**Hand-over after the customer visit: round axial exhaust fan, 30 cm class**

The customer sells to builders of small kitchens, shops and workshops. They need a fan that sits in a round hole high in an outside wall and blows stale, greasy air out. They expect to take 20,000 a year.

- Air: at least 950 m³/h, blowing freely. No more than 140 W from a 220 V, 60 Hz supply.
- Duty: up to twelve hours a day, in air up to 40 °C.
- Wall: the opening is 310 to 315 mm across, and builders wedge and mortar the fan in. Front to back it may take 225 mm. The supply conduit ends in the side of the opening. The wall switch belongs to the building.
- Mass: 6.5 kg at most, since one person lifts it from a ladder.
- Safety: the fan is earthed and hangs 2.3 m or more above the floor. A 60 mm ball must not reach the blades. The guard must take a 50 N push at its middle, from a broom say, and come off only with a tool.
- Weather reaches the back: the connections must stand splashing from any side (IPX4).
- Service: wheel and motor must come out from the room, with ordinary hand tools, without breaking the mortar.
- Cost: 45 dollars at the factory gate, motor included.

The maker is a regional sheet-metal and wire shop that buys its motors. It has no deep-drawing press, and skilled hands are short, so we can't rely on joints that are set by eye.

The designer's answer:

## What 950 m³/h and 140 W allow

The opening sets the size. A 300 mm bore with a 1 mm wall is 302 mm outside, which leaves 4 mm a side for beads, screw heads and mortar in the smallest hole. A 280 mm wheel leaves 10 mm at the tips, because wedges and mortar will push a thin drum out of round.

With a dome of 146 mm, the ring of open area is π(0.150² − 0.073²) = 0.054 m². The target flow then needs 0.264 / 0.054 = 4.9 m/s. At 1,550 rpm the middle of a blade moves at 17.3 m/s. A pitch of 26° gives 17.3 × tan 26° = 8.4 m/s before slip. I estimate 1,070 m³/h, give or take a tenth, on 28 W at the shaft.

## Main choices

| Choice | Taken | Alternative, and what speaks against it |
|---|---|---|
| Motor speed | Four poles, about 1,550 rpm | Six poles, about 1,030 rpm: 1,070 × 1,030/1,550 = 710 m³/h. Two poles, about 3,100 rpm: 28 × 2³ = 224 W at the shaft |
| Wheel | One pressing | Separate blades on a spider: at least ten more rivets, and five pitches to set by hand |
| Arms | 3 mm strip, edge to the air | The same strip laid flat: 3 × 49 × 30 = 4,410 mm² in the way, a twelfth of the passage, against 441 |
| Terminal box | Behind the motor | Outside the drum: there are only 4 mm of room |
| Guard fixing | Three screws | Sprung hooks: they let go without a tool |
| Drum | Painted mild steel | Stainless needs no paint. The sheet costs several times as much, but at roughly 2 dollars a kilo more, 1.5 kg adds 3 where the coat may take 6, so both must be priced before tooling |

## Stacking it all inside the wall

Depths run from the drum's front rim. The back of the wheel's sunk middle lies at 62 mm, the motor's body from 90 to 160, and the box lid ends at 197.5. A 200 mm drum covers them all. The guard stands 2.4 mm proud.

The drum weighs 2π × 150.5 × 200 × 1 mm³ × 7.85 g/cm³ = 1.5 kg. At 1.5 mm thick it would take the fan to 6.55 kg, past the mass limit. Two shallow beads stiffen the 1 mm sheet instead.

## A motor that must leave by the front

The frame is in two parts. Three arms are screwed to the drum and stay in the wall. A ring carries the motor by its four ears, and its three bent lugs are bolted to the arms. The arms end 101 mm from the axis. The box's lid ears reach 74 mm and the gland 79, so motor, ring and box draw forward as one.

Everything on the arms weighs about 3.9 kg, or 38 N. Suppose one arm took it all at its lug, across its thin side, while the others keep the motor from turning: 38 × 41 / (30 × 3²/6) = 35 MPa, which mild steel bears easily. At 1.5 mm it would be four times that, with nothing to spare below the 140 MPa of the softest DC01. Ring and arms share one strip thickness.

Clearance holes of 5.5 mm round M5 bolts let each joint shift 0.5 mm, 1.5 mm in all. The tips have 10, so nothing is centred by eye.

The ring also keeps a 60 mm ball from the blades at the open back. At 182 mm across it would leave 59 mm to the drum, and a bulge of 1 mm would let the ball in. It is 196 mm across and leaves 52. A drum centred in a 315 mm opening can bulge 6.5 mm before it meets the wall, which makes 58.5. Bolt play adds 1 mm, and an off-centre drum can bulge further, so the ring must grow. Its width costs a little air, which passes the ring at 7.3 m/s instead of 6.7.

The supply tail must let the motor out too, since its far end may be fixed in the conduit. A plain run of 200 mm from gland to grommet would stop the gland about 30 mm inside the drum. So the tail makes one more turn behind the motor, 380 mm in all, held by two cable ties some 60 mm behind the wheel. The unit comes forward until the ties can be reached and cut. Then the gland reaches √(380² − 155²) − 155 = 190 mm in front of the drum, where the box can be opened. New ties close the turn before the unit goes home.

## A wheel from one blank

The five blades are 74 mm wide in plan. At the dome's edge they stand 2π × 73/5 = 92 mm apart, so they don't overlap and one die can form them all. The press is shallow, so the dome is low, with sloped flanks.

A lengthwise rib about 3 mm high and turned edges stiffen each 1.2 mm blade. The leading edge is turned into the plane of rotation and the trailing edge to 45°. A blade of about 50 g pulls outward with 0.05 × 0.107 × 162² = 140 N. Raking the blades 10° forward brings that pull nearer the plane of the dome's crest, so it levers the skirt open less.

A turned hub is riveted behind the wheel. It seats on the shaft's shoulder, and an M6 set screw bears on a flat. The flat is closed at both ends, so a slack screw still keeps the wheel on, within 1 mm, until it has backed out a turn.

## A guard that lets go only to a key

At this height the guard must stop objects, not fingers, so it can be open and cheap: three wire rings on three spokes. The gaps between rings are 40 and 37.5 mm, and 15 mm remains at the wall. The innermost ring is open by 94.5 mm, but it faces the dome, and only about 50 mm lies between ring and cap. A 60 mm ball can't slip sideways to the blades.

Each spoke bends back into a leg, which slides under a loop lanced from the drum. The leg's flattened end is screwed to a flat seat behind the loop. The loops hold the guard while the screws go in. The M3 screws are reached with an L-key between the outer and middle rings.

For the push, take each spoke as a bare cantilever with a third of 50 N: 16.7 × 98 / 6.28 mm³ = 260 MPa, against 355 for the wire. The leg's flattened end takes the same moment until the loop bears: 16.7 × 98 / (7.84 × 1.6²/6) = 490 MPa. It must be thicker, or the loop closer.

## Keeping splashes and heat from the terminals

The box stands 3.5 mm off the motor on feet, because I expect the shell to reach about 90 °C in 40 °C air. Foam seals the lid and all that passes the floor, with hard stops that set the squeeze. The cable gland faces down. Beside it a drain notch lets out condensation, and the frame's earth lead leaves there too.

## Pieces and processes

| Piece | Material | Process, and what it asks |
|---|---|---|
| Drum | DC01, 1 mm | Pierce, roll, butt weld, bead, lance, emboss, powder coat: holes clear of the beads, nut holes pierced after forming, coat masked off under the arms' feet and the guard's legs |
| Spokes, rings | S355 wire, 4 and 3.5 mm | Bend, or butt weld into hoops; resistance weld together; powder coat: crossings open to electrodes, legs' flat ends masked |
| Impeller | DX51D galvanised, 1.2 mm | Blank, form, trim, pierce: no deep draw, no paint |
| Hub | 11SMnPb30, zinc plated | Turn, drill, tap: bore and flange face in one chucking |
| Motor ring, arms | DC01, 3 mm, black zinc plated | Progressive dies: one bend radius, reliefs beside the lugs |
| Cap | ABS | Mould: a window over each hook |
| Box, lid | PA6-GF30 V0 | Mould: 2 mm walls, 1° draft, one slide for the box |
| Label | PET film | Steel-rule die |
| Lid gasket, floor pad | Closed-cell foam | Steel-rule die |

Bought parts are the capacitor-run motor (120 W input, IP44, thermal protector), 3 µF capacitor, four-pole strip, gland, grommet, earth terminals, cable ties and fasteners.

## Putting it together

1. Press the clinch nuts into the painted drum. Fit the grommet and arms.
2. Bolt the ring to the motor. Fit box, leads, strip and capacitor, then the lid.
3. Load this unit from the front, bolt the lugs and thread the tail through the grommet. Tie up its extra turn.
4. Rivet hub to wheel, balance it, and add cap and label. Slide it on to the shoulder and tighten the set screw.
5. Slide in the welded, painted guard and fit its three screws.

## Check against the brief

| Target | Verdict |
|---|---|
| 950 m³/h | To be tested; estimate 1,070, less the little that the wide motor ring and the tail's extra turn take |
| 140 W | To be tested; the motor is rated at 120 W |
| Twelve hours a day, 40 °C | To be tested; the air stream cools the closed motor |
| Greasy air | Open: fat swells the seals' EPDM foam, so another must be chosen |
| Opening 310 to 315 mm | Not shown: the foot screws' heads lie on a 309.4 mm circle, and a rolled drum may stray by the 0.3 mm left a side. Lower heads are needed |
| 225 mm deep | Met: 202.4 |
| Conduit in the opening's side | Open: the tail leaves 155 mm deep, 12° below the right, and its 8 mm cord can't run beside the drum. The buyer must say where the conduit ends |
| 6.5 kg | Met: 5.8 |
| 60 mm ball | Met from the room: widest gap to the blades 40 mm. Not shown from the open back: 52 mm remains round the motor ring, but 59.5, with bolt play, where the drum bulges out to the edge of a 315 mm opening, and more if it sits off centre. The motor ring must grow |
| 50 N push | Missed on paper: 490 MPa in the flattened leg ends, against 355. To be tested once they are mended |
| Guard needs a tool | Met: three socket screws |
| Earthed | Leads join supply, motor and frame; continuity to be tested on each fan, the painted guard included. Powder coat insulates, so drum and guard are masked where the arms' feet and the guard's legs touch the drum |
| Service from the room | Met with L-keys, spanners, a screwdriver and cutters. The brief doesn't promise that the tail can be freed at the far end of its conduit, so its extra turn lets the box be opened in front of the drum |
| IPX4 | To be tested; the drain notch is the only intended opening |
| 45 dollars | Not costed: quotes for 20,000 a year are needed. The unpainted one-piece wheel, shared strip and open guard serve it. The drum's coat alone may take 6 |
| No deep drawing, no joints set by eye | No part is drawn deep. The drum's and guard's welds need jigs, which aren't drawn yet |

Weak spots I accept:

- Fingers pass the guard, so the mounting height is part of the safety.
- There is no shutter, so wind can blow in when the fan is off.
- The tip gap grows to about 12 mm where the tips pass the front bead.
- The guard's legs come within about 10 mm of the blades.

One I don't accept: the wake of four spokes would shake the wheel at 4 × 1,550/60 = 103 Hz, and its lowest modes are estimated only a little higher, so a blade could crack and fly off. The guard therefore has three spokes, which gives 3 × 1,550/60 = 78 Hz. Vibration must still be measured on the first wheels, and that holds up the fan's release.

design.py (build123d, millimetres) builds the pieces and their assembly, and ends with product, the parts list, where each made piece names the folder of its shop programs. Its other words: bodies: what moves as one, the first standing still; joins: how the copies of a body hold; joints: a tree, each at 0 in the pose drawn; flexible: thin and springy; cables: drawn only; order: each copy with the way it comes from, and how far; show: about six seconds of the product at work; stands: false if it is held, hung or bolted down; mounted: what a wall, door or bench holds; yearly: how many are made in a year; spec: the ratings, loads, sizes and flows of such a product. Part 1 of 2:

FILE: design.py
"""Round axial exhaust fan, 30 cm, mortared into a wall opening and wired to the building's wall switch.
Its guard lets fingers through and its back is open, so it is mounted 2.3 m or more above the floor.
It is serviced from the room: the guard is unscrewed, the wheel comes off its shaft, and the motor off the arms."""
import math

from build123d import *

# Depths run backward from the drum's front rim; angles run anticlockwise from the right, seen from the room.
AXIS_H = 153.5
UP = (Align.CENTER, Align.CENTER, Align.MIN)
DOWN = (Align.CENTER, Align.CENTER, Align.MAX)

# Drum
DRUM_R = 150
DRUM_L, DRUM_T = 200, 1
LIP_W, LIP_L = 2, 3
BEAD_DEPTHS, BEAD_W, BEAD_H, BEAD_R = (45, 178), 14, 2.5, 4
SEAM_ANGLE, SEAM_GAP = 212, 0.1  # degrees; butt welded
LOOP_DEPTH, LOOP_L, LOOP_SLOPE, LOOP_GAP = 9, 16, 30, 5.5  # lanced loops, which the spokes' legs slide under
SEAT_DEPTH, SEAT_D, SEAT_H, SEAT_SLOPE = 31, 7, 0.8, 30  # a flat seat embossed behind each loop; its slope leads the leg up
CLINCH_HOLE = 4.22  # for an M3 self-clinching nut, pierced in each seat once that is formed
CORD_ANGLE, CORD_DEPTH = 348, 155  # the supply tail's way into the wall's conduit

# Guard
SPOKES, SPOKE_D, SPOKE_DEPTH, SPOKE_START, SPOKE_BEND, SPOKE_CHAMFER = 3, 4, 3, 43, 6, 0.3  # the wake of four would shake the wheel close to its lowest modes
LEG_R, LEG_L = DRUM_R - SEAT_H - SPOKE_D / 2, 33.5  # clear of bore and loop, so that only its end bears
TAB_L, TAB_HOLE = 18, 4  # the leg's end is pressed flat and screwed to its seat; the hole leaves the M3 screw 0.5 each way
TAB_T, TAB_W, TAB_RUN = 0.4 * SPOKE_D, 1.96 * SPOKE_D, 1.2 * SPOKE_D
GUARD_SCREW_D, GUARD_SCREW_L = 3, 5  # behind the loops
RING_WIRE, OUTER_RING_R, MIDDLE_RING_R, INNER_RING_R = 3.5, 267 / 2, 180 / 2, 98 / 2  # butt-welded hoops, drawn without the joint
SET_DOWN = 0.15  # at the welds the wires sink 0.6 into each other; drawn just touching
RING_DEPTH = SPOKE_DEPTH - (SPOKE_D + RING_WIRE) / 2 + SET_DOWN

# Impeller; heights are from the back of its sunk middle. At 1550 rpm it moves about 1070 m3/h of free air, on 28 W at the shaft.
# It is balanced once the hub is riveted on; the balance weights are left off
IMPELLER_R, IMPELLER_ANGLE = 140, 60
IMPELLER_DEPTH, IMPELLER_T = 62, 1.2
WELL_R, CREST_IN, CREST_OUT, CREST_H, DOME_R = 43, 51, 59, 8, 73
SKIRT_SLOPE, FORM_BASE, FORM_R, ROOT_R = 45, -36, 5, 5
BLADES, BLADE_START = 5, 44
PITCH, BLADE_Z, RAKE = 26, -9, 10
LEAD_W, LEAD_FLAT, LEAD_SLOPE, BROW_SLOPE = 39, 31, 0, 60  # from the rib to the leading edge and to its bend; its slope and the die's beyond it
TRAIL_W, TRAIL_FLAT, TRAIL_SLOPE = 35, 27, 45
RIB_W, RIB_H, CORNER_R, NOTCH_R = 16, 4, 3, 7
NECK_W, NECK_X, SHOULDER_X = 30, 60, 80  # the leading edge draws in at the root

# Hub
HUB_D, HUB_L, FLANGE_D, FLANGE_T, SPIGOT_D, SPIGOT_H, HUB_CHAMFER = 24, 20, 45, 4, 18, 2, 0.5
SPIGOT_HOLE = SPIGOT_D + 0.2
BORE = 12  # H7, for the motor's shaft
RIVETS, RIVET_D, RIVET_HOLE, RIVET_R = 3, 3, 3.2, 17.5  # DIN 660, 3 x 10 before they are set
SET_D, SET_L, SET_Z, SET_ANGLE = 6, 8, -13, 25  # its key passes behind a leading edge

# Cap and label
CAP_D, LABEL_D = 80, 72
CAP_H, CAP_WALL, LABEL_T = 9, 1.6, 0.2
HOOKS, HOOK_R, HOOK_W, HOOK_T, HOOK_L, BARB, HOOK_ANGLE = 3, 29, 6, 1, 4.5, 0.6, 60
SLOT_W, SLOT_L, SLOT_R, WINDOW_W, LEAD_IN = 3, 7.5, 0.5, 2.5, 2.8
CATCH, DRAFT = IMPELLER_T + 0.2, 1

# Motor ring and arms
STRIP_T, BEND_R, BOLT_HOLE, BOLT_L, M4_HOLE = 3, 2, 5.5, 12, 4.5
MOUNT_DEPTH, MOUNT_D, MOUNT_BORE = 120, 196, 143  # wide enough to keep a 60 mm ball from the blades at the back
ARMS, ARM_ANGLE, ARM_W, ARM_DEPTH, ARM_FLAT, ARM_CORNER = 3, 54, 30, 134, 3.5, 3
LUG_R, LUG_W, EAR_W = 109, 16, 13
LUG_Y = ARM_FLAT + BEND_R + STRIP_T  # where arm and lug meet, beside the arm's radial line
LUG_DEPTHS = (ARM_DEPTH + 7, ARM_DEPTH + ARM_W - 7)
FOOT_ARC, FOOT_BOLTS, FOOT_DEPTH = 20, (10.5, 17), ARM_DEPTH + ARM_W / 2
BOND_ANGLE, BOND_R = 285, 81  # the frame's earth stud

# Motor, ordered with two tapped holes and an earth stud on its back
MOTOR_D, MOTOR_FRONT, MOTOR_REAR, MOTOR_PCD, MOTOR_EAR_T, MOTOR_ANGLE = 139, 30, 40, 158, 3, 60
SHAFT_D, SHOULDER_D = BORE - 0.02, 15  # the hub seats on the shoulder
SHAFT_FLAT, SHAFT_FLAT_L = 5, 8  # the flat is closed at both ends, so that a slack set screw still keeps the wheel on

# Bought electrical parts
FAN_CAPACITOR_L = 47  # case length
FAN_CAPACITOR_H = 30  # case height, from the closed side to the leads' side
FAN_CAPACITOR_T = 18  # case thickness
FAN_CAPACITOR_EAR = 11  # length of the ear
FAN_CAPACITOR_HOLE = 4.3  # screw hole in the ear
FAN_CAPACITOR_HX = 29.5  # from the middle of the case to the hole
FAN_CAPACITOR_WIRE = 1.8  # lead's diameter
TERMINAL_STRIP_POLES = 4  # poles
TERMINAL_STRIP_PITCH = 8  # pitch
TERMINAL_STRIP_L = 31  # length
TERMINAL_STRIP_W = 16.5  # width, along the wires
TERMINAL_STRIP_H = 13  # height
TERMINAL_STRIP_HOLE = 2.7  # fixing hole between poles
TERMINAL_STRIP_TUBE = 4.4  # brass tube diameter
TERMINAL_STRIP_BORE = 2.8  # wire hole
TERMINAL_STRIP_SCREW = 2.5  # clamp screw thread
TERMINAL_STRIP_HEAD = 4.0  # clamp screw's head, slotted, held in its shaft
TERMINAL_STRIP_SY = 4.2  # screws from the middle, along the wires
RING_TERMINAL_HOLE = 4.3  # hole in the ring
RING_TERMINAL_B = 8  # ring's outer diameter
RING_TERMINAL_T = 0.75  # ring thickness
RING_TERMINAL_F = 7  # from the stud's axis to the sleeve
RING_TERMINAL_H = 10  # sleeve length
RING_TERMINAL_BARREL = 3.3  # barrel's outer diameter; its bore is BARREL - 2 T
RING_TERMINAL_BARRELL = 4.8  # barrel length
RING_TERMINAL_SLEEVE = 4.3  # sleeve diameter before crimping
GLAND_D, GLAND_HOLE, GLAND_THREAD, GLAND_RING, GLAND_FLATS, GLAND_HEX, GLAND_H = 16, 16.2, 8, 1, 19, 5.5, 23  # M16 x 1.5
GLAND_NUT_FLATS, GLAND_NUT_T, CORD_D = 22, 5, 8
GROMMET_HOLE, GROMMET_D, GROMMET_FLANGE = 12, 16, 2
WASHER_T, LOCK_T = 0.8, 0.9

# Splash-proof terminal box, on feet that keep it off the warm motor; its gland and its drain face down
BOX_L, BOX_W, BOX_H, BOX_R, BOX_WALL, TONGUE = 84, 112, 27, 16, 2, 3
STAND_OFF, FOOT_D, RIB_Y = 3.5, 9, 40
CAPACITOR_Y, CAPACITOR_Z, RAIL_X, RAIL_L, RAIL_T = 36, 10, 15, 24, 1.2
ROW_Y, SCREW_X, LEADS_D, EARTH_D, STUD_H = 7, 31, 10, 9, 8  # all that passes the floor stands in one row, within one pad
BOX_SCREWS, EARTH_AT, LEADS_AT = ((-SCREW_X, ROW_Y), (SCREW_X, ROW_Y)), (0, ROW_Y), (SCREW_X / 2, ROW_Y)
POLE_Z, POLE_H, WIRE_Z = 3.4, 6.4, CAPACITOR_Z + FAN_CAPACITOR_T / 2 + 0.85
STRIP_Y, STRIP_Z = CAPACITOR_Y - 50, WIRE_Z - POLE_Z  # the capacitor's bare ends lie in the outer poles
STRIP_SCREWS, EAR_SCREW = ((-TERMINAL_STRIP_PITCH, STRIP_Y), (TERMINAL_STRIP_PITCH, STRIP_Y)), (-FAN_CAPACITOR_HX, CAPACITOR_Y)
ENTRY_Z = BOX_WALL + GLAND_NUT_FLATS / 2 + 1  # the floor keeps the gland's locknut from turning
DRAIN_X, DRAIN_W, DRAIN_L = -20, 4, 8  # a notch in the lower rim, in which the frame's earth lead is laid too
LID_POST, STRIP_POST, EAR_POST = (7, 2.5, 9), (4.6, 1.9, 8), (7.5, 3, 8.4)  # diameter, pilot hole, its depth
LID_SCREWS = [(x * BOX_L / 2, y * BOX_W / 2) for x in (-1, 1) for y in (-1, 1)]  # outside the seal
LID_PLAY, LID_HOLE, LID_EAR = 0.4, 3.4, 8
PAD_T, PAD_W, GASKET_T, GASKET_W, SQUEEZE = 5, 22, 3, 5, 1  # closed-cell foam, drawn before it is squeezed by a third
LID_H = TONGUE + GASKET_T - SQUEEZE + BOX_WALL


def tan(degrees):
    return math.tan(math.radians(degrees))


def loop_shape(lift):
    """The V of a loop on the spoke's side, or lift further toward the axis."""
    radius = SPOKE_D / 2 + lift
    apex, end = DRUM_R - LOOP_GAP + SPOKE_D / 2 - radius / math.cos(math.radians(LOOP_SLOPE)), DRUM_R + 2 * DRUM_T
    half = (end - apex) / tan(LOOP_SLOPE)
    with BuildSketch() as shape:
        Polygon((apex, 0), (end, -half), (end, half), align=None)
        fillet(shape.vertices().sort_by(Axis.X)[0], radius)
    return shape.sketch


def foot_places(radius):
    """The screws through drum and feet, z outward."""
    return [Rot(0, 0, ARM_ANGLE + k * 360 / ARMS - a) * Pos(radius, 0, -FOOT_DEPTH) * Rot(0, 90, 0) for k in range(ARMS) for a in FOOT_BOLTS]


def seat_places(radius):
    """The guard's screws, z toward the axis."""
    return [Rot(0, 0, k * 360 / SPOKES) * Pos(radius, 0, -SEAT_DEPTH) * Rot(0, -90, 0) for k in range(SPOKES)]


CORD_PLACE = Rot(0, 0, CORD_ANGLE) * Pos(DRUM_R + DRUM_T, 0, -CORD_DEPTH) * Rot(0, 90, 0)


def drum_profile():
    beads = [p for d in BEAD_DEPTHS for p in ((DRUM_R, BEAD_W / 2 - d), (DRUM_R + BEAD_H, -d), (DRUM_R, -BEAD_W / 2 - d))]
    with BuildSketch() as profile:
        with BuildLine():
            FilletPolyline((DRUM_R + LIP_W, 0), (DRUM_R, -LIP_L), *beads, (DRUM_R, -DRUM_L), radius=BEAD_R)
            offset(amount=DRUM_T, side=Side.LEFT)
        make_face()
    return profile.sketch


def make_drum():
    with BuildPart() as drum:
        with BuildSketch(Plane.XZ.rotated((0, 0, SEAM_ANGLE + SEAM_GAP / 2))):
            add(drum_profile())
        revolve(axis=Axis.Z, revolution_arc=360 - SEAM_GAP)
        with BuildSketch(Plane.XY.offset(-LOOP_DEPTH)):
            with PolarLocations(0, SPOKES):
                add(loop_shape(DRUM_T))
            Circle(DRUM_R + DRUM_T / 2, mode=Mode.INTERSECT)
        extrude(amount=-LOOP_L)
        with BuildSketch(Plane.XY.offset(-LOOP_DEPTH)):
            with PolarLocations(0, SPOKES):
                add(loop_shape(0))
        extrude(amount=-LOOP_L, mode=Mode.SUBTRACT)
        for lift, mode in ((0, Mode.ADD), (DRUM_T, Mode.SUBTRACT)):
            with Locations(*seat_places(DRUM_R - SEAT_H + lift)):
                Cone(SEAT_D / 2 + DRUM_T / tan(SEAT_SLOPE), SEAT_D / 2, DRUM_T, align=DOWN, mode=mode)
        with Locations(*seat_places(DRUM_R)):
            Cylinder(CLINCH_HOLE / 2, 4 * DRUM_T, mode=Mode.SUBTRACT)
        with Locations(*foot_places(DRUM_R)):
            Cylinder(BOLT_HOLE / 2, 4 * DRUM_T, mode=Mode.SUBTRACT)
        with Locations(CORD_PLACE):
            Cylinder(GROMMET_HOLE / 2, 4 * DRUM_T, mode=Mode.SUBTRACT)
    return drum.part


def guard_ring(radius):
    with BuildPart() as ring:
        Torus(radius, RING_WIRE / 2)
    return ring.part


def make_outer_guard_ring():
    return guard_ring(OUTER_RING_R)


def make_middle_guard_ring():
    return guard_ring(MIDDLE_RING_R)


def make_inner_guard_ring():
    return guard_ring(INNER_RING_R)


def make_spoke():
    neck, tab = TAB_L + TAB_RUN - LEG_L, LEG_R + (SPOKE_D - TAB_T) / 2
    with BuildPart() as spoke:
        with BuildLine(Plane.XZ):
            FilletPolyline((SPOKE_START, 0), (LEG_R, 0), (LEG_R, neck), radius=SPOKE_BEND)
        with BuildSketch(Plane.YZ.offset(SPOKE_START)):
            Circle(SPOKE_D / 2)
        sweep()
        chamfer(spoke.faces().sort_by(Axis.X)[0].edges(), SPOKE_CHAMFER)
        with BuildSketch(Plane.XY.offset(neck)), Locations((LEG_R, 0)):
            Circle(SPOKE_D / 2)
        with BuildSketch(Plane.XY.offset(TAB_L - LEG_L)), Locations((tab, 0)):
            Rectangle(TAB_T, TAB_W)
        loft()
        extrude(spoke.faces().sort_by(Axis.Z)[0], TAB_L)
        with Locations(Pos(tab, 0, SPOKE_DEPTH - SEAT_DEPTH) * Rot(0, 90, 0)):
            Cylinder(TAB_HOLE / 2, SPOKE_D, mode=Mode.SUBTRACT)
    return spoke.part


def blade_form(lift):
    """Across a blade: turned trailing edge, rib, turned leading edge, and down to the base."""
    trail, lead, low = (-TRAIL_FLAT, -TRAIL_FLAT * tan(PITCH)), (LEAD_FLAT, LEAD_FLAT * tan(PITCH)), 1.5 * FORM_BASE
    rib = [Vector(s, h).rotate(Axis.Z, PITCH) for s, h in ((-RIB_W / 2, 0), (0, RIB_H), (RIB_W / 2, 0))]
    brow = (LEAD_W + FORM_R, lead[1] - (LEAD_W + FORM_R - LEAD_FLAT) * tan(LEAD_SLOPE))
    heel = (-TRAIL_W - FORM_R, trail[1] - (TRAIL_W + FORM_R - TRAIL_FLAT) * tan(TRAIL_SLOPE))
    ends = (heel[0] - (heel[1] - low) / tan(BROW_SLOPE), low), (brow[0] + (brow[1] - low) / tan(BROW_SLOPE), low)
    with BuildPart() as blade:
        with BuildSketch(Plane((DOME_R, 0, BLADE_Z), (0, 1, 0), (1, 0, tan(RAKE))).offset(BLADE_START - DOME_R)):
            with BuildLine():
                FilletPolyline(ends[0], heel, trail, *rib, lead, brow, ends[1], radius=FORM_R + IMPELLER_T)
                Line(*ends)
            make_face()
            if lift:
                offset(amount=lift, kind=Kind.INTERSECTION)
        extrude(amount=IMPELLER_R)
        split(bisect_by=Plane.XY.offset(FORM_BASE - lift))
    return blade.part


def impeller_form(lift):
    """All that lies behind the impeller's back face (lift 0) or its front face (lift of one thickness)."""
    skirt = CREST_OUT + (CREST_H - FORM_BASE) * tan(SKIRT_SLOPE)
    half = [(WELL_R, 0), (CREST_IN, CREST_H), (CREST_OUT, CREST_H), (skirt, FORM_BASE)]
    with BuildPart() as form:
        with BuildSketch(Plane.XZ):
            with BuildLine():
                FilletPolyline(*[(-r, z) for r, z in half[::-1]], *half, radius=FORM_R)
                Line((skirt, FORM_BASE), (-skirt, FORM_BASE))
            make_face()
            if lift:
                offset(amount=lift, kind=Kind.INTERSECTION)
            split(bisect_by=Plane.YZ)
        revolve(axis=Axis.Z)
        with PolarLocations(0, BLADES):
            add(blade_form(lift))
        base = form.faces().sort_by(Axis.Z)[0].edges()
        fillet([e for e in form.edges(Select.NEW) if e not in base], ROOT_R + IMPELLER_T - lift)
    return form.part


def impeller_outline():
    with BuildSketch() as outline:
        with PolarLocations(0, BLADES):
            Polygon((0, 0), (BLADE_START, -TRAIL_W), (IMPELLER_R + 1, -TRAIL_W), (IMPELLER_R + 1, LEAD_W), (SHOULDER_X, LEAD_W),
                    (NECK_X, NECK_W), align=None)
        Circle(IMPELLER_R, mode=Mode.INTERSECT)
        Circle(DOME_R)
        corners = outline.vertices().sort_by_distance((0, 0, 0))
        fillet(corners[:-2 * BLADES], NOTCH_R)
        fillet(outline.vertices().sort_by_distance((0, 0, 0))[-2 * BLADES:], CORNER_R)
    return outline.sketch


def make_impeller():
    with BuildPart() as impeller:
        add(impeller_form(IMPELLER_T))
        add(impeller_form(0), mode=Mode.SUBTRACT)
        with BuildSketch(Plane.XY.offset(FORM_BASE + IMPELLER_T)):
            add(impeller_outline())
            Circle(SPIGOT_HOLE / 2, mode=Mode.SUBTRACT)
            with PolarLocations(RIVET_R, RIVETS):
                Circle(RIVET_HOLE / 2, mode=Mode.SUBTRACT)
            with PolarLocations(HOOK_R - SLOT_W / 2, HOOKS, HOOK_ANGLE):
                RectangleRounded(SLOT_W, SLOT_L, SLOT_R, mode=Mode.SUBTRACT)
        extrude(amount=-2 * FORM_BASE, mode=Mode.INTERSECT)
    return impeller.part


def make_hub():
    with BuildPart() as hub:
        Cylinder(HUB_D / 2, HUB_L, align=DOWN)
        Cylinder(FLANGE_D / 2, FLANGE_T, align=DOWN)
        Cylinder(SPIGOT_D / 2, SPIGOT_H, align=UP)
        chamfer(hub.faces().sort_by(Axis.Z)[-1].edges(), HUB_CHAMFER)
        Hole(BORE / 2)
        chamfer(hub.faces().sort_by(Axis.Z)[0].edges(), HUB_CHAMFER)
        with PolarLocations(RIVET_R, RIVETS):
            Hole(RIVET_HOLE / 2)
        with Locations(Rot(0, 0, SET_ANGLE) * Pos(0, 0, SET_Z) * Rot(0, 90, 0)):
            Cylinder(SET_D / 2, HUB_D, align=UP, mode=Mode.SUBTRACT)  # M6
    return hub.part


def cap_body():
    with BuildPart() as body:
        Cone(CAP_D / 2, CAP_D / 2 - CAP_H * tan(DRAFT), CAP_H, align=UP)
        fillet(body.edges().sort_by(Axis.Z)[-1], 1.5 * CAP_WALL)
    return body.part


def hook_windows():
    """Open from the barbs up through the top, where the label covers them."""
    with BuildPart() as windows:
        with BuildSketch(Plane.XY.offset(-CATCH)), PolarLocations(HOOK_R + WINDOW_W / 2, HOOKS, HOOK_ANGLE):
            Rectangle(WINDOW_W, SLOT_L)
        extrude(amount=CAP_H + CATCH, taper=-DRAFT)
    return windows.part


def make_cap():
    with BuildPart() as hook:
        with BuildSketch(Plane.XY.offset(-CATCH)), Locations((HOOK_R + (BARB - HOOK_T) / 2, 0)):
            Rectangle(HOOK_T + BARB, HOOK_W)
        extrude(amount=CAP_H - CAP_WALL + CATCH, taper=-DRAFT)
        extrude(hook.faces().sort_by(Axis.Z)[0], HOOK_L - CATCH, taper=DRAFT)
        tip = hook.faces().sort_by(Axis.Z)[0]
        chamfer(tip.edges().sort_by(Axis.X)[-1], 1.5 * BARB, LEAD_IN, reference=tip)
    with BuildPart() as cap:
        add(cap_body())
        offset(amount=-CAP_WALL, openings=cap.faces().sort_by(Axis.Z)[0])
        with PolarLocations(0, HOOKS, HOOK_ANGLE):
            add(hook.part)
        fillet(cap.edges(Select.LAST).group_by(Axis.Z)[-1], CAP_WALL / 4)
        add(hook_windows(), mode=Mode.SUBTRACT)
    return cap.part


def make_label():
    with BuildPart() as label:
        Cylinder(LABEL_D / 2, LABEL_T, align=UP)
    return label.part


def mount_outline(lug_end):
    """The ring with its three ears, whose tongues run clockwise as far as lug_end."""
    inner, root = LUG_R - LUG_W / 2, LUG_Y + STRIP_T + BEND_R + STRIP_T
    with BuildSketch() as outline:
        Circle(MOUNT_D / 2)
        with PolarLocations(0, ARMS):
            Polygon((MOTOR_PCD / 2, root), (inner, root), (inner, lug_end), (inner + LUG_W, lug_end),
                    (inner + LUG_W, root + EAR_W), (MOTOR_PCD / 2, root + EAR_W), align=None)
        corners = [Vertex(x, y, 0).rotate(Axis.Z, k * 360 / ARMS) for k in range(ARMS) for x, y in ((inner, lug_end), (inner + LUG_W, lug_end))]
        fillet([v for v in outline.vertices() if min(v.distance(c) for c in corners) > 0.1], STRIP_T / 2)
    return outline.sketch

def make_motor_ring():
    bend, end = LUG_Y + STRIP_T + BEND_R, MOUNT_DEPTH - ARM_DEPTH - ARM_W
    with BuildPart() as lug:
        with BuildSketch(Plane.YZ.offset(LUG_R)):
            with BuildLine():
                FilletPolyline((bend + STRIP_T / 4, 0), (LUG_Y + STRIP_T, 0), (LUG_Y + STRIP_T, end), radius=BEND_R)
                offset(amount=STRIP_T, side=Side.RIGHT)
            make_face()
        extrude(amount=LUG_W / 2, both=True)
        fillet(lug.edges().filter_by(Axis.Y).group_by(Axis.Z)[0], ARM_CORNER)
        with Locations(*[Pos(LUG_R, LUG_Y, MOUNT_DEPTH - d) * Rot(90, 0, 0) for d in LUG_DEPTHS]):
            Hole(BOLT_HOLE / 2)
    with BuildPart() as ring:
        with BuildSketch():
            add(mount_outline(bend))
            Circle(MOUNT_BORE / 2, mode=Mode.SUBTRACT)
            with PolarLocations(MOTOR_PCD / 2, 4, MOTOR_ANGLE - ARM_ANGLE):
                Circle(BOLT_HOLE / 2, mode=Mode.SUBTRACT)
            with PolarLocations(BOND_R, 1, BOND_ANGLE - ARM_ANGLE):
                Circle(M4_HOLE / 2, mode=Mode.SUBTRACT)
        extrude(amount=STRIP_T)
        with PolarLocations(0, ARMS):
            add(lug.part)
    return ring.part

def make_arm():
    with BuildPart() as arm:
        with BuildSketch():
            with BuildLine():
                FilletPolyline((LUG_R - LUG_W / 2, LUG_Y), (DRUM_R, LUG_Y), (DRUM_R, 0), radius=BEND_R + STRIP_T)
                foot = CenterArc((0, 0), DRUM_R, 0, -FOOT_ARC)
                PolarLine(foot @ 1, ARM_FLAT, direction=foot % 1)
                offset(amount=STRIP_T, side=Side.RIGHT)
            make_face()
        extrude(amount=ARM_W / 2, both=True)
        fillet([e for e in arm.edges().filter_by(GeomType.LINE) if abs(e.length - STRIP_T) < 0.01], ARM_CORNER)
        with Locations(*[Pos(LUG_R, LUG_Y, FOOT_DEPTH - d) * Rot(90, 0, 0) for d in LUG_DEPTHS],
                       *[Rot(0, 0, -a) * Pos(DRUM_R, 0) * Rot(0, 90, 0) for a in FOOT_BOLTS]):
            Cylinder(BOLT_HOLE / 2, 4 * STRIP_T, mode=Mode.SUBTRACT)
    return arm.part


def box_outline(inset):
    with BuildSketch() as outline:
        RectangleRounded(BOX_L - 2 * inset, BOX_W - 2 * inset, BOX_R - inset)
    return outline.sketch


def box_body(inset):
    """The box's outside, or with an inset of one wall the room in it."""
    with BuildPart() as body:
        with BuildSketch(Plane.XY.offset(BOX_H)):
            add(box_outline(inset))
        extrude(amount=inset - BOX_H, taper=DRAFT)
        fillet(body.faces().sort_by(Axis.Z)[0].edges(), 1.5 * BOX_WALL - inset)
    return body.part


def post_cores():
    """The strip's posts are hollow from below."""
    with BuildPart() as cores:
        with Locations(*STRIP_SCREWS):
            Cone(1.2, 1.1, STRIP_Z - STRIP_POST[2] - BOX_WALL, align=UP)
    return cores.part


def wall_holes():
    with BuildSketch() as holes:
        with Locations((0, ENTRY_Z)):
            Circle(GLAND_HOLE / 2)
        with Locations((DRAIN_X, BOX_H + TONGUE)):
            SlotOverall(2 * DRAIN_L, DRAIN_W, rotation=90)
    return holes.sketch


def corner_ears(post_d, web):
    """A round end at each of the lid's screws, and a web from it to the box's corner."""
    with BuildSketch() as ears:
        for x, y in LID_SCREWS:
            with Locations(Pos(x, y) * Rot(0, 0, math.copysign(135 if x > 0 else 45, -y))):
                Circle(post_d / 2)
                Rectangle(BOX_R, web, align=(Align.MIN, Align.CENTER))
    return ears.sketch


def box_outside():
    """Body, corner posts and feet."""
    with BuildPart() as outside:
        add(box_body(0))
        with BuildSketch(Plane.XY.offset(BOX_H)):
            add(corner_ears(LID_POST[0], 1.25 * BOX_WALL))
        extrude(amount=-LID_POST[2] - BOX_WALL, taper=DRAFT)
        with BuildSketch():
            with Locations(*BOX_SCREWS):
                Circle(FOOT_D / 2)
            with Locations((0, -RIB_Y), (0, RIB_Y)):
                SlotOverall(RAIL_L, 0.75 * BOX_WALL)
        extrude(amount=-STAND_OFF, taper=DRAFT)
    return outside.part


def make_terminal_box():
    posts = ((STRIP_SCREWS, STRIP_Z, *STRIP_POST), ([EAR_SCREW], CAPACITOR_Z, *EAR_POST))
    with BuildPart() as box:
        add(box_outside())
        add(box_body(BOX_WALL), mode=Mode.SUBTRACT)
        with BuildSketch(Plane.XY.offset(BOX_H)):
            add(box_outline(0))
            add(box_outline(BOX_WALL), mode=Mode.SUBTRACT)
        extrude(amount=TONGUE)
        for places, top, post_d, *_ in posts:
            with BuildSketch(Plane.XY.offset(top)), Locations(*places):
                Circle(post_d / 2)
            extrude(amount=BOX_WALL - top, taper=-DRAFT)
            fillet(box.edges(Select.LAST).group_by(Axis.Z)[0], BOX_WALL / 4)
        with BuildSketch(Plane.XY.offset(CAPACITOR_Z)), Locations((-RAIL_X, CAPACITOR_Y), (RAIL_X, CAPACITOR_Y)):
            SlotOverall(RAIL_L, RAIL_T, rotation=90)
        extrude(amount=BOX_WALL - CAPACITOR_Z, taper=-DRAFT)
        fillet(box.edges(Select.LAST).group_by(Axis.Z)[0], BOX_WALL / 4)
        for places, top, _, pilot_d, pilot_l in (*posts, (LID_SCREWS, BOX_H, *LID_POST)):
            with Locations(*[(*p, top) for p in places]):
                Cone(pilot_d / 2 - pilot_l * tan(DRAFT / 2), pilot_d / 2, pilot_l, align=DOWN, mode=Mode.SUBTRACT)
        add(post_cores(), mode=Mode.SUBTRACT)
        with Locations(*BOX_SCREWS):
            Hole(M4_HOLE / 2)
        with Locations(LEADS_AT, EARTH_AT):
            Hole(LEADS_D / 2 + 0.5)
        with BuildSketch(Plane.XZ.offset(BOX_W / 2)):
            add(wall_holes())
        extrude(amount=-2 * BOX_WALL, mode=Mode.SUBTRACT)
    return box.part


def lid_body(inset):
    """The lid's outside, or with an inset of one wall the room in it."""
    with BuildPart() as body:
        extrude(box_outline(inset - BOX_WALL - LID_PLAY), LID_H - inset, taper=DRAFT)
        fillet(body.faces().sort_by(Axis.Z)[-1].edges(), 1.25 * BOX_WALL - inset)
    return body.part


def make_box_lid():
    """Its skirt laps over the box's tongue; its ears seat on the posts, which sets the gasket's squeeze."""
    with BuildPart() as lid:
        add(lid_body(0))
        extrude(corner_ears(LID_EAR, LID_EAR), BOX_WALL, taper=DRAFT)
        add(lid_body(BOX_WALL), mode=Mode.SUBTRACT)
        with Locations(*LID_SCREWS):
            Hole(LID_HOLE / 2)
    return lid.part


def make_lid_gasket():
    with BuildPart() as gasket:
        with BuildSketch():
            add(box_outline(0))
            add(box_outline(GASKET_W), mode=Mode.SUBTRACT)
        extrude(amount=GASKET_T)
    return gasket.part


def make_floor_pad():
    with BuildPart() as pad:
        with BuildSketch():
            with Locations((0, ROW_Y)):
                SlotCenterToCenter(2 * SCREW_X, PAD_W)
            for places, d in ((BOX_SCREWS, FOOT_D), ([EARTH_AT], EARTH_D), ([LEADS_AT], LEADS_D)):
                with Locations(*places):
                    Circle(d / 2, mode=Mode.SUBTRACT)
        extrude(amount=PAD_T)
    return pad.part


# Bought parts, to their makers' sizes; threads, serrations and the lock washers' slits are left off
ON_BACK = Pos(0, 0, -MOTOR_REAR) * Rot(0, 180, 0)


def make_motor():
    with BuildPart() as motor:
        with Locations((0, 0, MOTOR_FRONT)):
            Cylinder(MOTOR_D / 2, MOTOR_FRONT + MOTOR_REAR, align=DOWN)
            fillet(motor.edges().filter_by(GeomType.CIRCLE), 9)
            Cylinder(19, 6, align=UP)  # front bearing seat
        with BuildSketch():
            Circle(MOTOR_D / 2 + 2)
            with PolarLocations(MOTOR_PCD / 2 - 6, 4, MOTOR_ANGLE):
                RectangleRounded(28, 16, 5)
            with PolarLocations(MOTOR_PCD / 2, 4, MOTOR_ANGLE):
                Circle(BOLT_HOLE / 2, mode=Mode.SUBTRACT)
        extrude(amount=-MOTOR_EAR_T)
        with Locations((0, 0, 12 - MOTOR_REAR)):
            Cylinder(SHOULDER_D / 2 + 0.05, MOTOR_FRONT + MOTOR_REAR, align=UP, mode=Mode.SUBTRACT)
        with Locations(ON_BACK * Pos(*LEADS_AT)):
            Cylinder(LEADS_D / 2, STUD_H, align=UP)  # grommet of the three leads
        with Locations(ON_BACK * Pos(*EARTH_AT)):
            Cylinder(EARTH_D / 2, STUD_H, align=UP)
        with Locations(ON_BACK * Pos(*EARTH_AT, STUD_H), *[ON_BACK * Pos(*p) for p in BOX_SCREWS]):
            Hole(2, 10)  # M4
    return motor.part


def make_motor_shaft():
    tip = MOUNT_DEPTH - IMPELLER_DEPTH
    with BuildPart() as shaft:
        with Locations((0, 0, tip)):
            Cylinder(SHAFT_D / 2, HUB_L, align=DOWN)
        chamfer(shaft.edges().sort_by(Axis.Z)[-1], 0.6)
        with Locations((0, 0, tip - HUB_L)):
            Cylinder(SHOULDER_D / 2, tip - HUB_L + MOTOR_REAR - 12, align=DOWN)
        with Locations((SHAFT_FLAT + BORE / 2, 0, tip + SET_Z)):
            Box(BORE, BORE, SHAFT_FLAT_L, mode=Mode.SUBTRACT)
    return shaft.part


def make_fan_capacitor_case():
    with BuildPart() as case:
        with Locations((0, 0, FAN_CAPACITOR_T / 2)):
            Box(FAN_CAPACITOR_L, FAN_CAPACITOR_H, FAN_CAPACITOR_T)
        fillet(case.edges().filter_by(Axis.Y), 1)
        with Locations((0, FAN_CAPACITOR_H / 2 - 0.75, FAN_CAPACITOR_T / 2)):
            Box(FAN_CAPACITOR_L - 3, 1.5, FAN_CAPACITOR_T - 3, mode=Mode.SUBTRACT)  # the resin lies below the rim
        with BuildSketch():
            with Locations((FAN_CAPACITOR_L / 2 + FAN_CAPACITOR_EAR / 2 - 1, 0)):
                RectangleRounded(FAN_CAPACITOR_EAR + 2, 12, 4)
            with Locations((FAN_CAPACITOR_HX, 0)):
                Circle(FAN_CAPACITOR_HOLE / 2, mode=Mode.SUBTRACT)
        extrude(amount=2.5)
        for x in (-FAN_CAPACITOR_L / 4, FAN_CAPACITOR_L / 4):
            with Locations(Location((x, FAN_CAPACITOR_H / 2 + 12, FAN_CAPACITOR_T / 2), (90, 0, 0))):
                Cylinder(FAN_CAPACITOR_WIRE / 2, 30)  # the leads
    return case.part


def make_fan_capacitor_lead_ends():
    with BuildPart() as ends:
        for x in (-FAN_CAPACITOR_L / 4, FAN_CAPACITOR_L / 4):
            with Locations(Location((x, FAN_CAPACITOR_H / 2 + 31, FAN_CAPACITOR_T / 2), (90, 0, 0))):
                Cylinder(0.5, 8)
    return ends.part


def make_terminal_strip_housing():
    mid = 1.2 + TERMINAL_STRIP_TUBE / 2
    with BuildPart() as housing:
        with BuildSketch():
            Rectangle(TERMINAL_STRIP_L - 2, TERMINAL_STRIP_HOLE + 2.4)  # the web that joins the poles
        extrude(amount=2.5)
        with GridLocations(TERMINAL_STRIP_PITCH, 1, TERMINAL_STRIP_POLES, 1):
            Box(TERMINAL_STRIP_PITCH - 1, TERMINAL_STRIP_W, mid + TERMINAL_STRIP_TUBE / 2 + 0.8, align=(Align.CENTER, Align.CENTER, Align.MIN))
            with Locations((0, -TERMINAL_STRIP_SY), (0, TERMINAL_STRIP_SY)):
                Cylinder(TERMINAL_STRIP_HEAD / 2 + 1.05, TERMINAL_STRIP_H, align=(Align.CENTER, Align.CENTER, Align.MIN))
        with GridLocations(TERMINAL_STRIP_PITCH, 1, TERMINAL_STRIP_POLES - 1, 1):
            Cylinder(TERMINAL_STRIP_HOLE / 2, 3 * TERMINAL_STRIP_H, mode=Mode.SUBTRACT)  # for the fixing screws, whose heads sit between the towers
        with GridLocations(TERMINAL_STRIP_PITCH, 1, TERMINAL_STRIP_POLES, 1):
            with Locations(Location((0, 0, mid), (90, 0, 0))):
                Cylinder(TERMINAL_STRIP_TUBE / 2 + 0.03, TERMINAL_STRIP_W + 1, mode=Mode.SUBTRACT)
            with Locations((0, -TERMINAL_STRIP_SY, mid), (0, TERMINAL_STRIP_SY, mid)):
                Cylinder(TERMINAL_STRIP_SCREW / 2 + 0.5, TERMINAL_STRIP_H, align=(Align.CENTER, Align.CENTER, Align.MIN), mode=Mode.SUBTRACT)
            with Locations((0, -TERMINAL_STRIP_SY, mid + TERMINAL_STRIP_TUBE / 2), (0, TERMINAL_STRIP_SY, mid + TERMINAL_STRIP_TUBE / 2)):
                Cylinder(TERMINAL_STRIP_HEAD / 2 + 0.25, TERMINAL_STRIP_H, align=(Align.CENTER, Align.CENTER, Align.MIN), mode=Mode.SUBTRACT)  # room for the head to come down
    return housing.part


def make_terminal_strip_tubes():
    with BuildPart() as tubes:
        with GridLocations(TERMINAL_STRIP_PITCH, 1, TERMINAL_STRIP_POLES, 1):
            with Locations(Location((0, 0, 1.2 + TERMINAL_STRIP_TUBE / 2), (90, 0, 0))):
                Cylinder(TERMINAL_STRIP_TUBE / 2, TERMINAL_STRIP_W - 4)
                Cylinder(TERMINAL_STRIP_BORE / 2, TERMINAL_STRIP_W, mode=Mode.SUBTRACT)
            with Locations((0, -TERMINAL_STRIP_SY, 1.2 + TERMINAL_STRIP_TUBE / 2), (0, TERMINAL_STRIP_SY, 1.2 + TERMINAL_STRIP_TUBE / 2)):
                Cylinder(TERMINAL_STRIP_SCREW / 2 + 0.03, TERMINAL_STRIP_H, align=(Align.CENTER, Align.CENTER, Align.MIN), mode=Mode.SUBTRACT)
    return tubes.part


def make_terminal_strip_screws():
    tip = 1.2 + TERMINAL_STRIP_TUBE / 2 + TERMINAL_STRIP_BORE / 2
    with BuildPart() as screws:
        with GridLocations(TERMINAL_STRIP_PITCH, 1, TERMINAL_STRIP_POLES, 1):
            with Locations((0, -TERMINAL_STRIP_SY, tip), (0, TERMINAL_STRIP_SY, tip)):
                Cylinder(TERMINAL_STRIP_SCREW / 2, TERMINAL_STRIP_H - 1.5 - tip, align=(Align.CENTER, Align.CENTER, Align.MIN))
            with Locations((0, -TERMINAL_STRIP_SY, TERMINAL_STRIP_H - 1.5), (0, TERMINAL_STRIP_SY, TERMINAL_STRIP_H - 1.5)):
                Cylinder(TERMINAL_STRIP_HEAD / 2, 0.7 * TERMINAL_STRIP_SCREW, align=(Align.CENTER, Align.CENTER, Align.MAX))
                Box(TERMINAL_STRIP_HEAD + 1, 0.8, 1.8, mode=Mode.SUBTRACT)
    return screws.part


def make_ring_terminal_terminal():
    with BuildPart() as terminal:
        with BuildSketch():
            Circle(RING_TERMINAL_B / 2)
            with Locations((RING_TERMINAL_F / 2 - 0.1, 0)):
                Rectangle(RING_TERMINAL_F - 0.2, 0.85 * RING_TERMINAL_BARREL)  # the neck, which runs into the barrel
            Circle(RING_TERMINAL_HOLE / 2, mode=Mode.SUBTRACT)
        extrude(amount=RING_TERMINAL_T)
        with BuildSketch(Plane.YZ.offset(RING_TERMINAL_F - 0.8)):
            with Locations((0, RING_TERMINAL_BARREL / 2)):
                Circle(RING_TERMINAL_BARREL / 2)
                Circle(RING_TERMINAL_BARREL / 2 - RING_TERMINAL_T, mode=Mode.SUBTRACT)
        extrude(amount=RING_TERMINAL_BARRELL)
    return terminal.part


def make_ring_terminal_sleeve():
    with BuildPart() as sleeve:
        with BuildSketch(Plane.YZ.offset(RING_TERMINAL_F)):
            with Locations((0, RING_TERMINAL_BARREL / 2)):
                Circle(RING_TERMINAL_SLEEVE / 2)
                Circle(RING_TERMINAL_BARREL / 2 + 0.03, mode=Mode.SUBTRACT)
        extrude(amount=RING_TERMINAL_H)
        fillet(sleeve.edges().filter_by(GeomType.CIRCLE).group_by(Axis.X)[-1].sort_by(SortBy.RADIUS)[-1], 0.2)
    return sleeve.part


def make_cable_gland():
    """Sealing ring, body and dome nut, tightened on the cord."""
    with BuildPart() as gland:
        Cylinder(GLAND_FLATS / 2 - 0.4, GLAND_H, align=UP)
        fillet(gland.edges().sort_by(Axis.Z)[-1], 4)
        for low, high in ((GLAND_RING, GLAND_HEX), (GLAND_HEX + 1, 0.64 * GLAND_H)):
            with BuildSketch(Plane.XY.offset(low)):
                RegularPolygon(GLAND_FLATS / 2, 6, major_radius=False)
            extrude(amount=high - low)
        Cylinder(GLAND_D / 2, GLAND_THREAD - GLAND_RING, align=DOWN)
        Hole(CORD_D / 2)
    return gland.part


def make_grommet():
    with BuildPart() as grommet:
        with Locations((0, 0, GROMMET_FLANGE / 2), (0, 0, -DRUM_T - GROMMET_FLANGE / 2)):
            Cylinder(GROMMET_D / 2, GROMMET_FLANGE)
        fillet(grommet.edges(), 0.4 * GROMMET_FLANGE)
        Cylinder(GROMMET_HOLE / 2, DRUM_T, align=DOWN)
        Hole(CORD_D / 2)
    return grommet.part


def make_nut(d, flats, high, flange=0):
    with BuildPart() as nut:
        with BuildSketch():
            RegularPolygon(flats / 2, 6, major_radius=False)
        extrude(amount=high)
        if flange:
            Cylinder(flange / 2, 1, align=UP)
        Hole(d / 2)
    return nut.part


def make_pan_screw(d, length, head_d, head_h):
    with BuildPart() as screw:
        Cylinder(head_d / 2, head_h, align=UP)
        fillet(screw.edges().sort_by(Axis.Z)[-1], 0.55 * head_h)
        Cylinder(d / 2, length, align=DOWN)
        chamfer(screw.edges().sort_by(Axis.Z)[0], 0.12 * d)
        with Locations((0, 0, head_h)), PolarLocations(0, 2, angular_range=180):
            Box(0.5 * head_d, 0.2 * d, head_h, mode=Mode.SUBTRACT)
    return screw.part


def make_clinch_nut():
    with BuildPart() as nut:
        Cylinder(6.3 / 2, 1.5, align=UP)
        Cylinder(CLINCH_HOLE / 2, 0.9, align=DOWN)
        Hole(GUARD_SCREW_D / 2)
    return nut.part


def make_guard_screw():
    with BuildPart() as screw:
        Cylinder(5.2 / 2, 1.65, align=UP)
        fillet(screw.edges().sort_by(Axis.Z)[-1], 0.9)
        Cylinder(6.9 / 2, 0.7, align=UP)
        Cylinder(GUARD_SCREW_D / 2, GUARD_SCREW_L, align=DOWN)
        chamfer(screw.edges().sort_by(Axis.Z)[0], 0.4)
        with BuildSketch(screw.faces().sort_by(Axis.Z)[-1]):
            RegularPolygon(1, 6, major_radius=False)
        extrude(amount=-1.1, mode=Mode.SUBTRACT)
    return screw.part


def make_lug_bolt():
    with BuildPart() as bolt:
        with BuildSketch():
            RegularPolygon(4, 6, major_radius=False)
        extrude(amount=3.5)
        Cylinder(2.5, BOLT_L, align=DOWN)
        chamfer(bolt.edges().sort_by(Axis.Z)[0], 0.6)
    return bolt.part


def make_set_screw():
    with BuildPart() as screw:
        Cylinder(SET_D / 2, SET_L, align=DOWN)
        chamfer(screw.edges().sort_by(Axis.Z)[0], 0.6)
        with BuildSketch():
            RegularPolygon(SET_D / 4, 6, major_radius=False)
        extrude(amount=-3, mode=Mode.SUBTRACT)
    return screw.part


def make_rivet():
    grip = FLANGE_T + IMPELLER_T
    with BuildPart() as rivet:
        with Locations((0, 0, 0.6 * RIVET_D)):
            Cylinder(0.875 * RIVET_D, grip + 1.2 * RIVET_D, align=DOWN)
        fillet(rivet.edges().filter_by(GeomType.CIRCLE), 0.58 * RIVET_D)
        with BuildSketch():
            Circle(RIVET_D)
            Circle(RIVET_D / 2, mode=Mode.SUBTRACT)
        extrude(amount=-grip, mode=Mode.SUBTRACT)
    return rivet.part


def make_washer(bore, outside, thick):
    with BuildPart() as washer:
        Cylinder(outside / 2, thick, align=UP)
        Hole(bore / 2)
    return washer.part


# Places
FAN = Pos(0, 0, AXIS_H) * Rot(90, 0, 0)
ROTOR = FAN * Pos(0, 0, -IMPELLER_DEPTH) * Rot(0, 0, IMPELLER_ANGLE)
MOTOR = FAN * Pos(0, 0, -MOUNT_DEPTH)
BOX = MOTOR * ON_BACK * Pos(0, 0, STAND_OFF)
FLIP = Rot(180, 0, 0)
ARM_PLACES = [FAN * Rot(0, 0, ARM_ANGLE + k * 360 / ARMS) for k in range(ARMS)]
EARTH = MOTOR * ON_BACK * Pos(*EARTH_AT, STUD_H)
BOND = MOTOR * Rot(0, 0, BOND_ANGLE) * Pos(BOND_R, 0) * FLIP
RING_TERMINALS = [EARTH * Rot(0, 0, 215), EARTH * Pos(0, 0, RING_TERMINAL_T) * Rot(0, 0, 170), BOND * Pos(0, 0, WASHER_T) * Rot(0, 0, -80)]
CAPACITOR, STRIP = BOX * Pos(0, CAPACITOR_Y, CAPACITOR_Z) * Rot(0, 0, 180), BOX * Pos(0, STRIP_Y, STRIP_Z)
FLOOR_SEATS, LID = [BOX * Pos(*p, BOX_WALL) for p in BOX_SCREWS], BOX * Pos(0, 0, BOX_H)
ENTRY, GROMMET = BOX * Pos(0, (BOX_H - ENTRY_Z) * tan(DRAFT) - BOX_W / 2, ENTRY_Z) * Rot(90 + DRAFT, 0, 0), FAN * CORD_PLACE
SET_SCREW = ROTOR * Rot(0, 0, SET_ANGLE) * Pos(SHAFT_FLAT + SET_L, 0, SET_Z) * Rot(0, 90, 0)
CLINCH_NUTS = [FAN * seat * FLIP for seat in seat_places(DRUM_R - SEAT_H + DRUM_T)]
GUARD_SCREWS = [FAN * seat for seat in seat_places(DRUM_R - SEAT_H - TAB_T)]

# Each bolt: the seat of its head, and the grip to its nut
LUG_BOLTS = [(arm * Pos(LUG_R, LUG_Y - STRIP_T, -d) * Rot(90, 0, 0), 2 * STRIP_T) for arm in ARM_PLACES for d in LUG_DEPTHS]
BOLTS = [
    *[(MOTOR * ear * Pos(0, 0, STRIP_T), STRIP_T + MOTOR_EAR_T) for ear in PolarLocations(MOTOR_PCD / 2, 4, MOTOR_ANGLE)],
    *[(FAN * foot, DRUM_T + STRIP_T + 0.1) for foot in foot_places(DRUM_R + DRUM_T)],
]

if __name__ == "__main__":
    spoke, arm, rivet = make_spoke(), make_arm(), make_rivet()
    clinch_nut, guard_screw = make_clinch_nut(), make_guard_screw()
    terminal, sleeve, earth_screw = make_ring_terminal_terminal(), make_ring_terminal_sleeve(), make_pan_screw(4, 10, 8, 3.1)
    washer, lock_washer = make_washer(4.3, 9, WASHER_T), make_washer(4.1, 7.6, LOCK_T)
    bolt, lug_bolt, nut = make_pan_screw(5, BOLT_L, 9.5, 3.7), make_lug_bolt(), make_nut(5, 8, 5, 11.8)
    box_screw, lid_screw, strip_screw = make_pan_screw(4, 12, 8, 3.1), make_pan_screw(2.9, 9.5, 5.5, 2.4), make_pan_screw(2.2, 13, 4.2, 1.8)

    assembly = Compound(children=[
        FAN * make_drum(),  # Drum-1
        *[FAN * Pos(0, 0, -SPOKE_DEPTH) * place * spoke for place in PolarLocations(0, SPOKES)],  # Spoke
        FAN * Pos(0, 0, -RING_DEPTH) * make_outer_guard_ring(),  # Outer guard ring-1
        FAN * Pos(0, 0, -RING_DEPTH) * make_middle_guard_ring(),  # Middle guard ring-1
        FAN * Pos(0, 0, -RING_DEPTH) * make_inner_guard_ring(),  # Inner guard ring-1
        *[place * clinch_nut for place in CLINCH_NUTS],  # Clinch nut
        *[place * guard_screw for place in GUARD_SCREWS],  # Guard screw
        ROTOR * make_impeller(),  # Impeller-1
        ROTOR * make_hub(),  # Hub-1
        *[ROTOR * Pos(0, 0, IMPELLER_T) * place * rivet for place in PolarLocations(RIVET_R, RIVETS)],  # Rivet
        SET_SCREW * make_set_screw(),  # Set screw-1
        ROTOR * Pos(0, 0, IMPELLER_T) * make_cap(),  # Cap-1
        ROTOR * Pos(0, 0, IMPELLER_T + CAP_H) * make_label(),  # Label-1
        MOTOR * Rot(0, 0, ARM_ANGLE) * make_motor_ring(),  # Motor ring-1
        *[place * Pos(0, 0, -FOOT_DEPTH) * arm for place in ARM_PLACES],  # Arm
        *[place * bolt for place, grip in BOLTS],  # Bolt
        *[place * lug_bolt for place, grip in LUG_BOLTS],  # Lug bolt
        *[place * Pos(0, 0, -grip) * FLIP * nut for place, grip in BOLTS + LUG_BOLTS],  # Nut
        MOTOR * make_motor(),  # Motor-1
        MOTOR * Rot(0, 0, IMPELLER_ANGLE + SET_ANGLE) * make_motor_shaft(),  # Motor shaft-1
        BOX * make_terminal_box(),  # Terminal box-1
        BOX * Pos(0, 0, -PAD_T) * make_floor_pad(),  # Floor pad-1
        CAPACITOR * make_fan_capacitor_case(),  # Capacitor-1
        CAPACITOR * make_fan_capacitor_lead_ends(),  # Capacitor lead ends-1
        BOX * Pos(*EAR_SCREW, CAPACITOR_Z + 2.5) * make_pan_screw(3.5, 9.5, 7, 2.6),  # Capacitor screw-1
        *[seat * washer for seat in FLOOR_SEATS],  # Washer
        *[seat * Pos(0, 0, WASHER_T) * lock_washer for seat in FLOOR_SEATS],  # Lock washer
        *[seat * Pos(0, 0, WASHER_T + LOCK_T) * box_screw for seat in FLOOR_SEATS],  # Box screw
        STRIP * make_terminal_strip_housing(),  # Terminal strip-1
        STRIP * make_terminal_strip_tubes(),  # Terminal tubes-1
        STRIP * make_terminal_strip_screws(),  # Terminal screws-1
        *[BOX * Pos(*p, STRIP_Z + POLE_H) * strip_screw for p in STRIP_SCREWS],  # Strip screw
        *[place * terminal for place in RING_TERMINALS],  # Earth ring terminal
        *[place * sleeve for place in RING_TERMINALS],  # Earth sleeve
        EARTH * Pos(0, 0, 2 * RING_TERMINAL_T) * lock_washer,  # Earth lock washer-1
        EARTH * Pos(0, 0, 2 * RING_TERMINAL_T + LOCK_T) * earth_screw,  # Earth screw-1
        BOND * Pos(0, 0, -STRIP_T) * FLIP * earth_screw,  # Earth screw-2
        BOND * washer,  # Earth washer-1
        BOND * Pos(0, 0, WASHER_T + RING_TERMINAL_T) * lock_washer,  # Earth lock washer-2
        BOND * Pos(0, 0, WASHER_T + RING_TERMINAL_T + LOCK_T) * make_nut(4, 7, 3.2),  # Earth nut-1
        ENTRY * make_cable_gland(),  # Cable gland-1
        ENTRY * Pos(0, 0, -BOX_WALL) * FLIP * make_nut(GLAND_D, GLAND_NUT_FLATS, GLAND_NUT_T),  # Gland locknut-1
        GROMMET * make_grommet(),  # Grommet-1
        LID * make_box_lid(),  # Box lid-1
        LID * Pos(0, 0, TONGUE - SQUEEZE) * make_lid_gasket(),  # Lid gasket-1
        *[LID * Pos(*p, BOX_WALL) * lid_screw for p in LID_SCREWS],  # Lid screw
    ])


def copies(name, count):
    return [f"{name}-{k + 1}" for k in range(count)]


def put(names, place, travel, way=1):
    """A step of assembly: the copies come along the z axis of place."""
    return {"put": names, "from": list(way * Plane(place).z_dir), "travel": travel}


def crimped(k):
    return [f"Earth ring terminal-{k}", f"Earth sleeve-{k}"]


def bolting(name, bolts, numbers, nuts_before=0):
    return [put([copy], bolts[k][0], 15, way) for k in numbers for copy, way in ((f"{name}-{k + 1}", 1), (f"Nut-{nuts_before + k + 1}", -1))]


def wire(d, colour, *points):
    """A lead through points (x, y, z, direction) of the terminal box."""
    return {"d": d, "finish": f"{colour} plastic", "through": [["frame", list((BOX * Pos(x, y, z)).position), list((BOX * Pos(way)).position - BOX.position)] for x, y, z, way in points]}


# Wiring, in the terminal box's frame
NORTH, SOUTH, EAST, WEST, OUT, IN = (0, 1, 0), (0, -1, 0), (1, 0, 0), (-1, 0, 0), (0, 0, 1), (0, 0, -1)
RUN, NEUTRAL, SPARE, START = POLES = [(k - 1.5) * TERMINAL_STRIP_PITCH for k in range(TERMINAL_STRIP_POLES)]
UPPER, LOWER = STRIP_Y + TERMINAL_STRIP_SY, STRIP_Y - TERMINAL_STRIP_SY
SHEATH_END, LEADS_Z = 13 - BOX_W / 2, STUD_H - STAND_OFF
# One more turn of the supply tail, so that the box can be opened in front of the drum; its two cable ties are left off
TAIL_TURN = [(x, y, ENTRY_Z - 3 * k, way) for k, (x, y, way) in enumerate((
    (-69, -52, NORTH), (-96, -25, WEST), (-123, -52, SOUTH), (-96, -79, EAST), (-69, -52, NORTH), (-96, -25, WEST)))]
EARTH_ENDS = [(BOX.inverse() * place * Pos(RING_TERMINAL_F + 3, 0, RING_TERMINAL_BARREL / 2)).position for place in RING_TERMINALS]
CORD_EXIT = [(*(BOX.inverse() * GROMMET * Pos(0, 0, z)).position, Plane(BOX.inverse() * GROMMET).z_dir) for z in (-10, 0, 20)]
MOTOR_UNIT = "capacitor-run fan motor 220 V 60 Hz, 120 W input, 1550 rpm anticlockwise at the shaft end, d 139, shaft 12 mm, IP44, with thermal protector"
CAPACITOR_UNIT = "fan run capacitor 3 uF 450 V, 47 x 30 x 18, leads"
STRIP_UNIT = "terminal strip, 4 poles, 2.5 mm2, 450 V, 24 A"
RING_UNIT = "crimp ring terminal M4, red, 0.5-1.5 mm2"
GLAND_UNIT = "nylon gland M16 x 1.5 for an 8 mm cord, with sealing ring and locknut, IP68"
LOCK_WASHER = {"bought": "spring lock washer M4, DIN 127 B, 4.1 x 7.6 x 0.9", "material": "spring steel", "finish": "zinc steel", "grams": 0.2}
GUARD_RINGS = ["Outer guard ring-1", "Middle guard ring-1", "Inner guard ring-1"]
WIRE = "structural steel S355"
GREY, DARK = "#b6b6b8 paint", "blackened steel"  # DARK is black-passivated zinc plate, which carries the earth; GREY is masked off where feet and legs touch the drum


def thread(male, d, pitch, start, end):
    return {"male": male, "d": d, "pitch": pitch, "from": list(start), "to": list(end)}


def clamp_threads(male, top):
    return [thread(male, TERMINAL_STRIP_SCREW, 0.45, (x, y, 4.8), (x, y, top)) for x in POLES for y in (-TERMINAL_STRIP_SY, TERMINAL_STRIP_SY)]


product = {
    "name": "Axial exhaust fan, 30 cm",
    "yearly": 20000,
    "pieces": {
        "Drum": {"folder": "drum", "material": "steel DC01", "finish": GREY},
        "Spoke": {"folder": "spoke", "material": WIRE, "finish": GREY},
        "Outer guard ring": {"folder": "outer_guard_ring", "material": WIRE, "finish": GREY},
        "Middle guard ring": {"folder": "middle_guard_ring", "material": WIRE, "finish": GREY},
        "Inner guard ring": {"folder": "inner_guard_ring", "material": WIRE, "finish": GREY},
        "Impeller": {"folder": "impeller", "material": "galvanised steel DX51D", "finish": "zinc steel"},
        "Hub": {"folder": "hub", "material": "free-cutting steel 11SMnPb30", "finish": "zinc steel"},
        "Cap": {"folder": "cap", "material": "ABS", "finish": "black plastic"},
        "Label": {"folder": "label", "material": "PET", "finish": "white plastic"},
        "Motor ring": {"folder": "motor_ring", "material": "steel DC01", "finish": DARK},
        "Arm": {"folder": "arm", "material": "steel DC01", "finish": DARK},
        "Terminal box": {"folder": "terminal_box", "material": "PA6-GF30 V0", "finish": "black plastic"},
        "Box lid": {"folder": "box_lid", "material": "PA6-GF30 V0", "finish": "black plastic"},
        "Lid gasket": {"folder": "lid_gasket", "material": "foam", "finish": "black rubber"},  # closed-cell EPDM, self-adhesive
        "Floor pad": {"folder": "floor_pad", "material": "foam", "finish": "black rubber"},  # closed-cell EPDM, self-adhesive
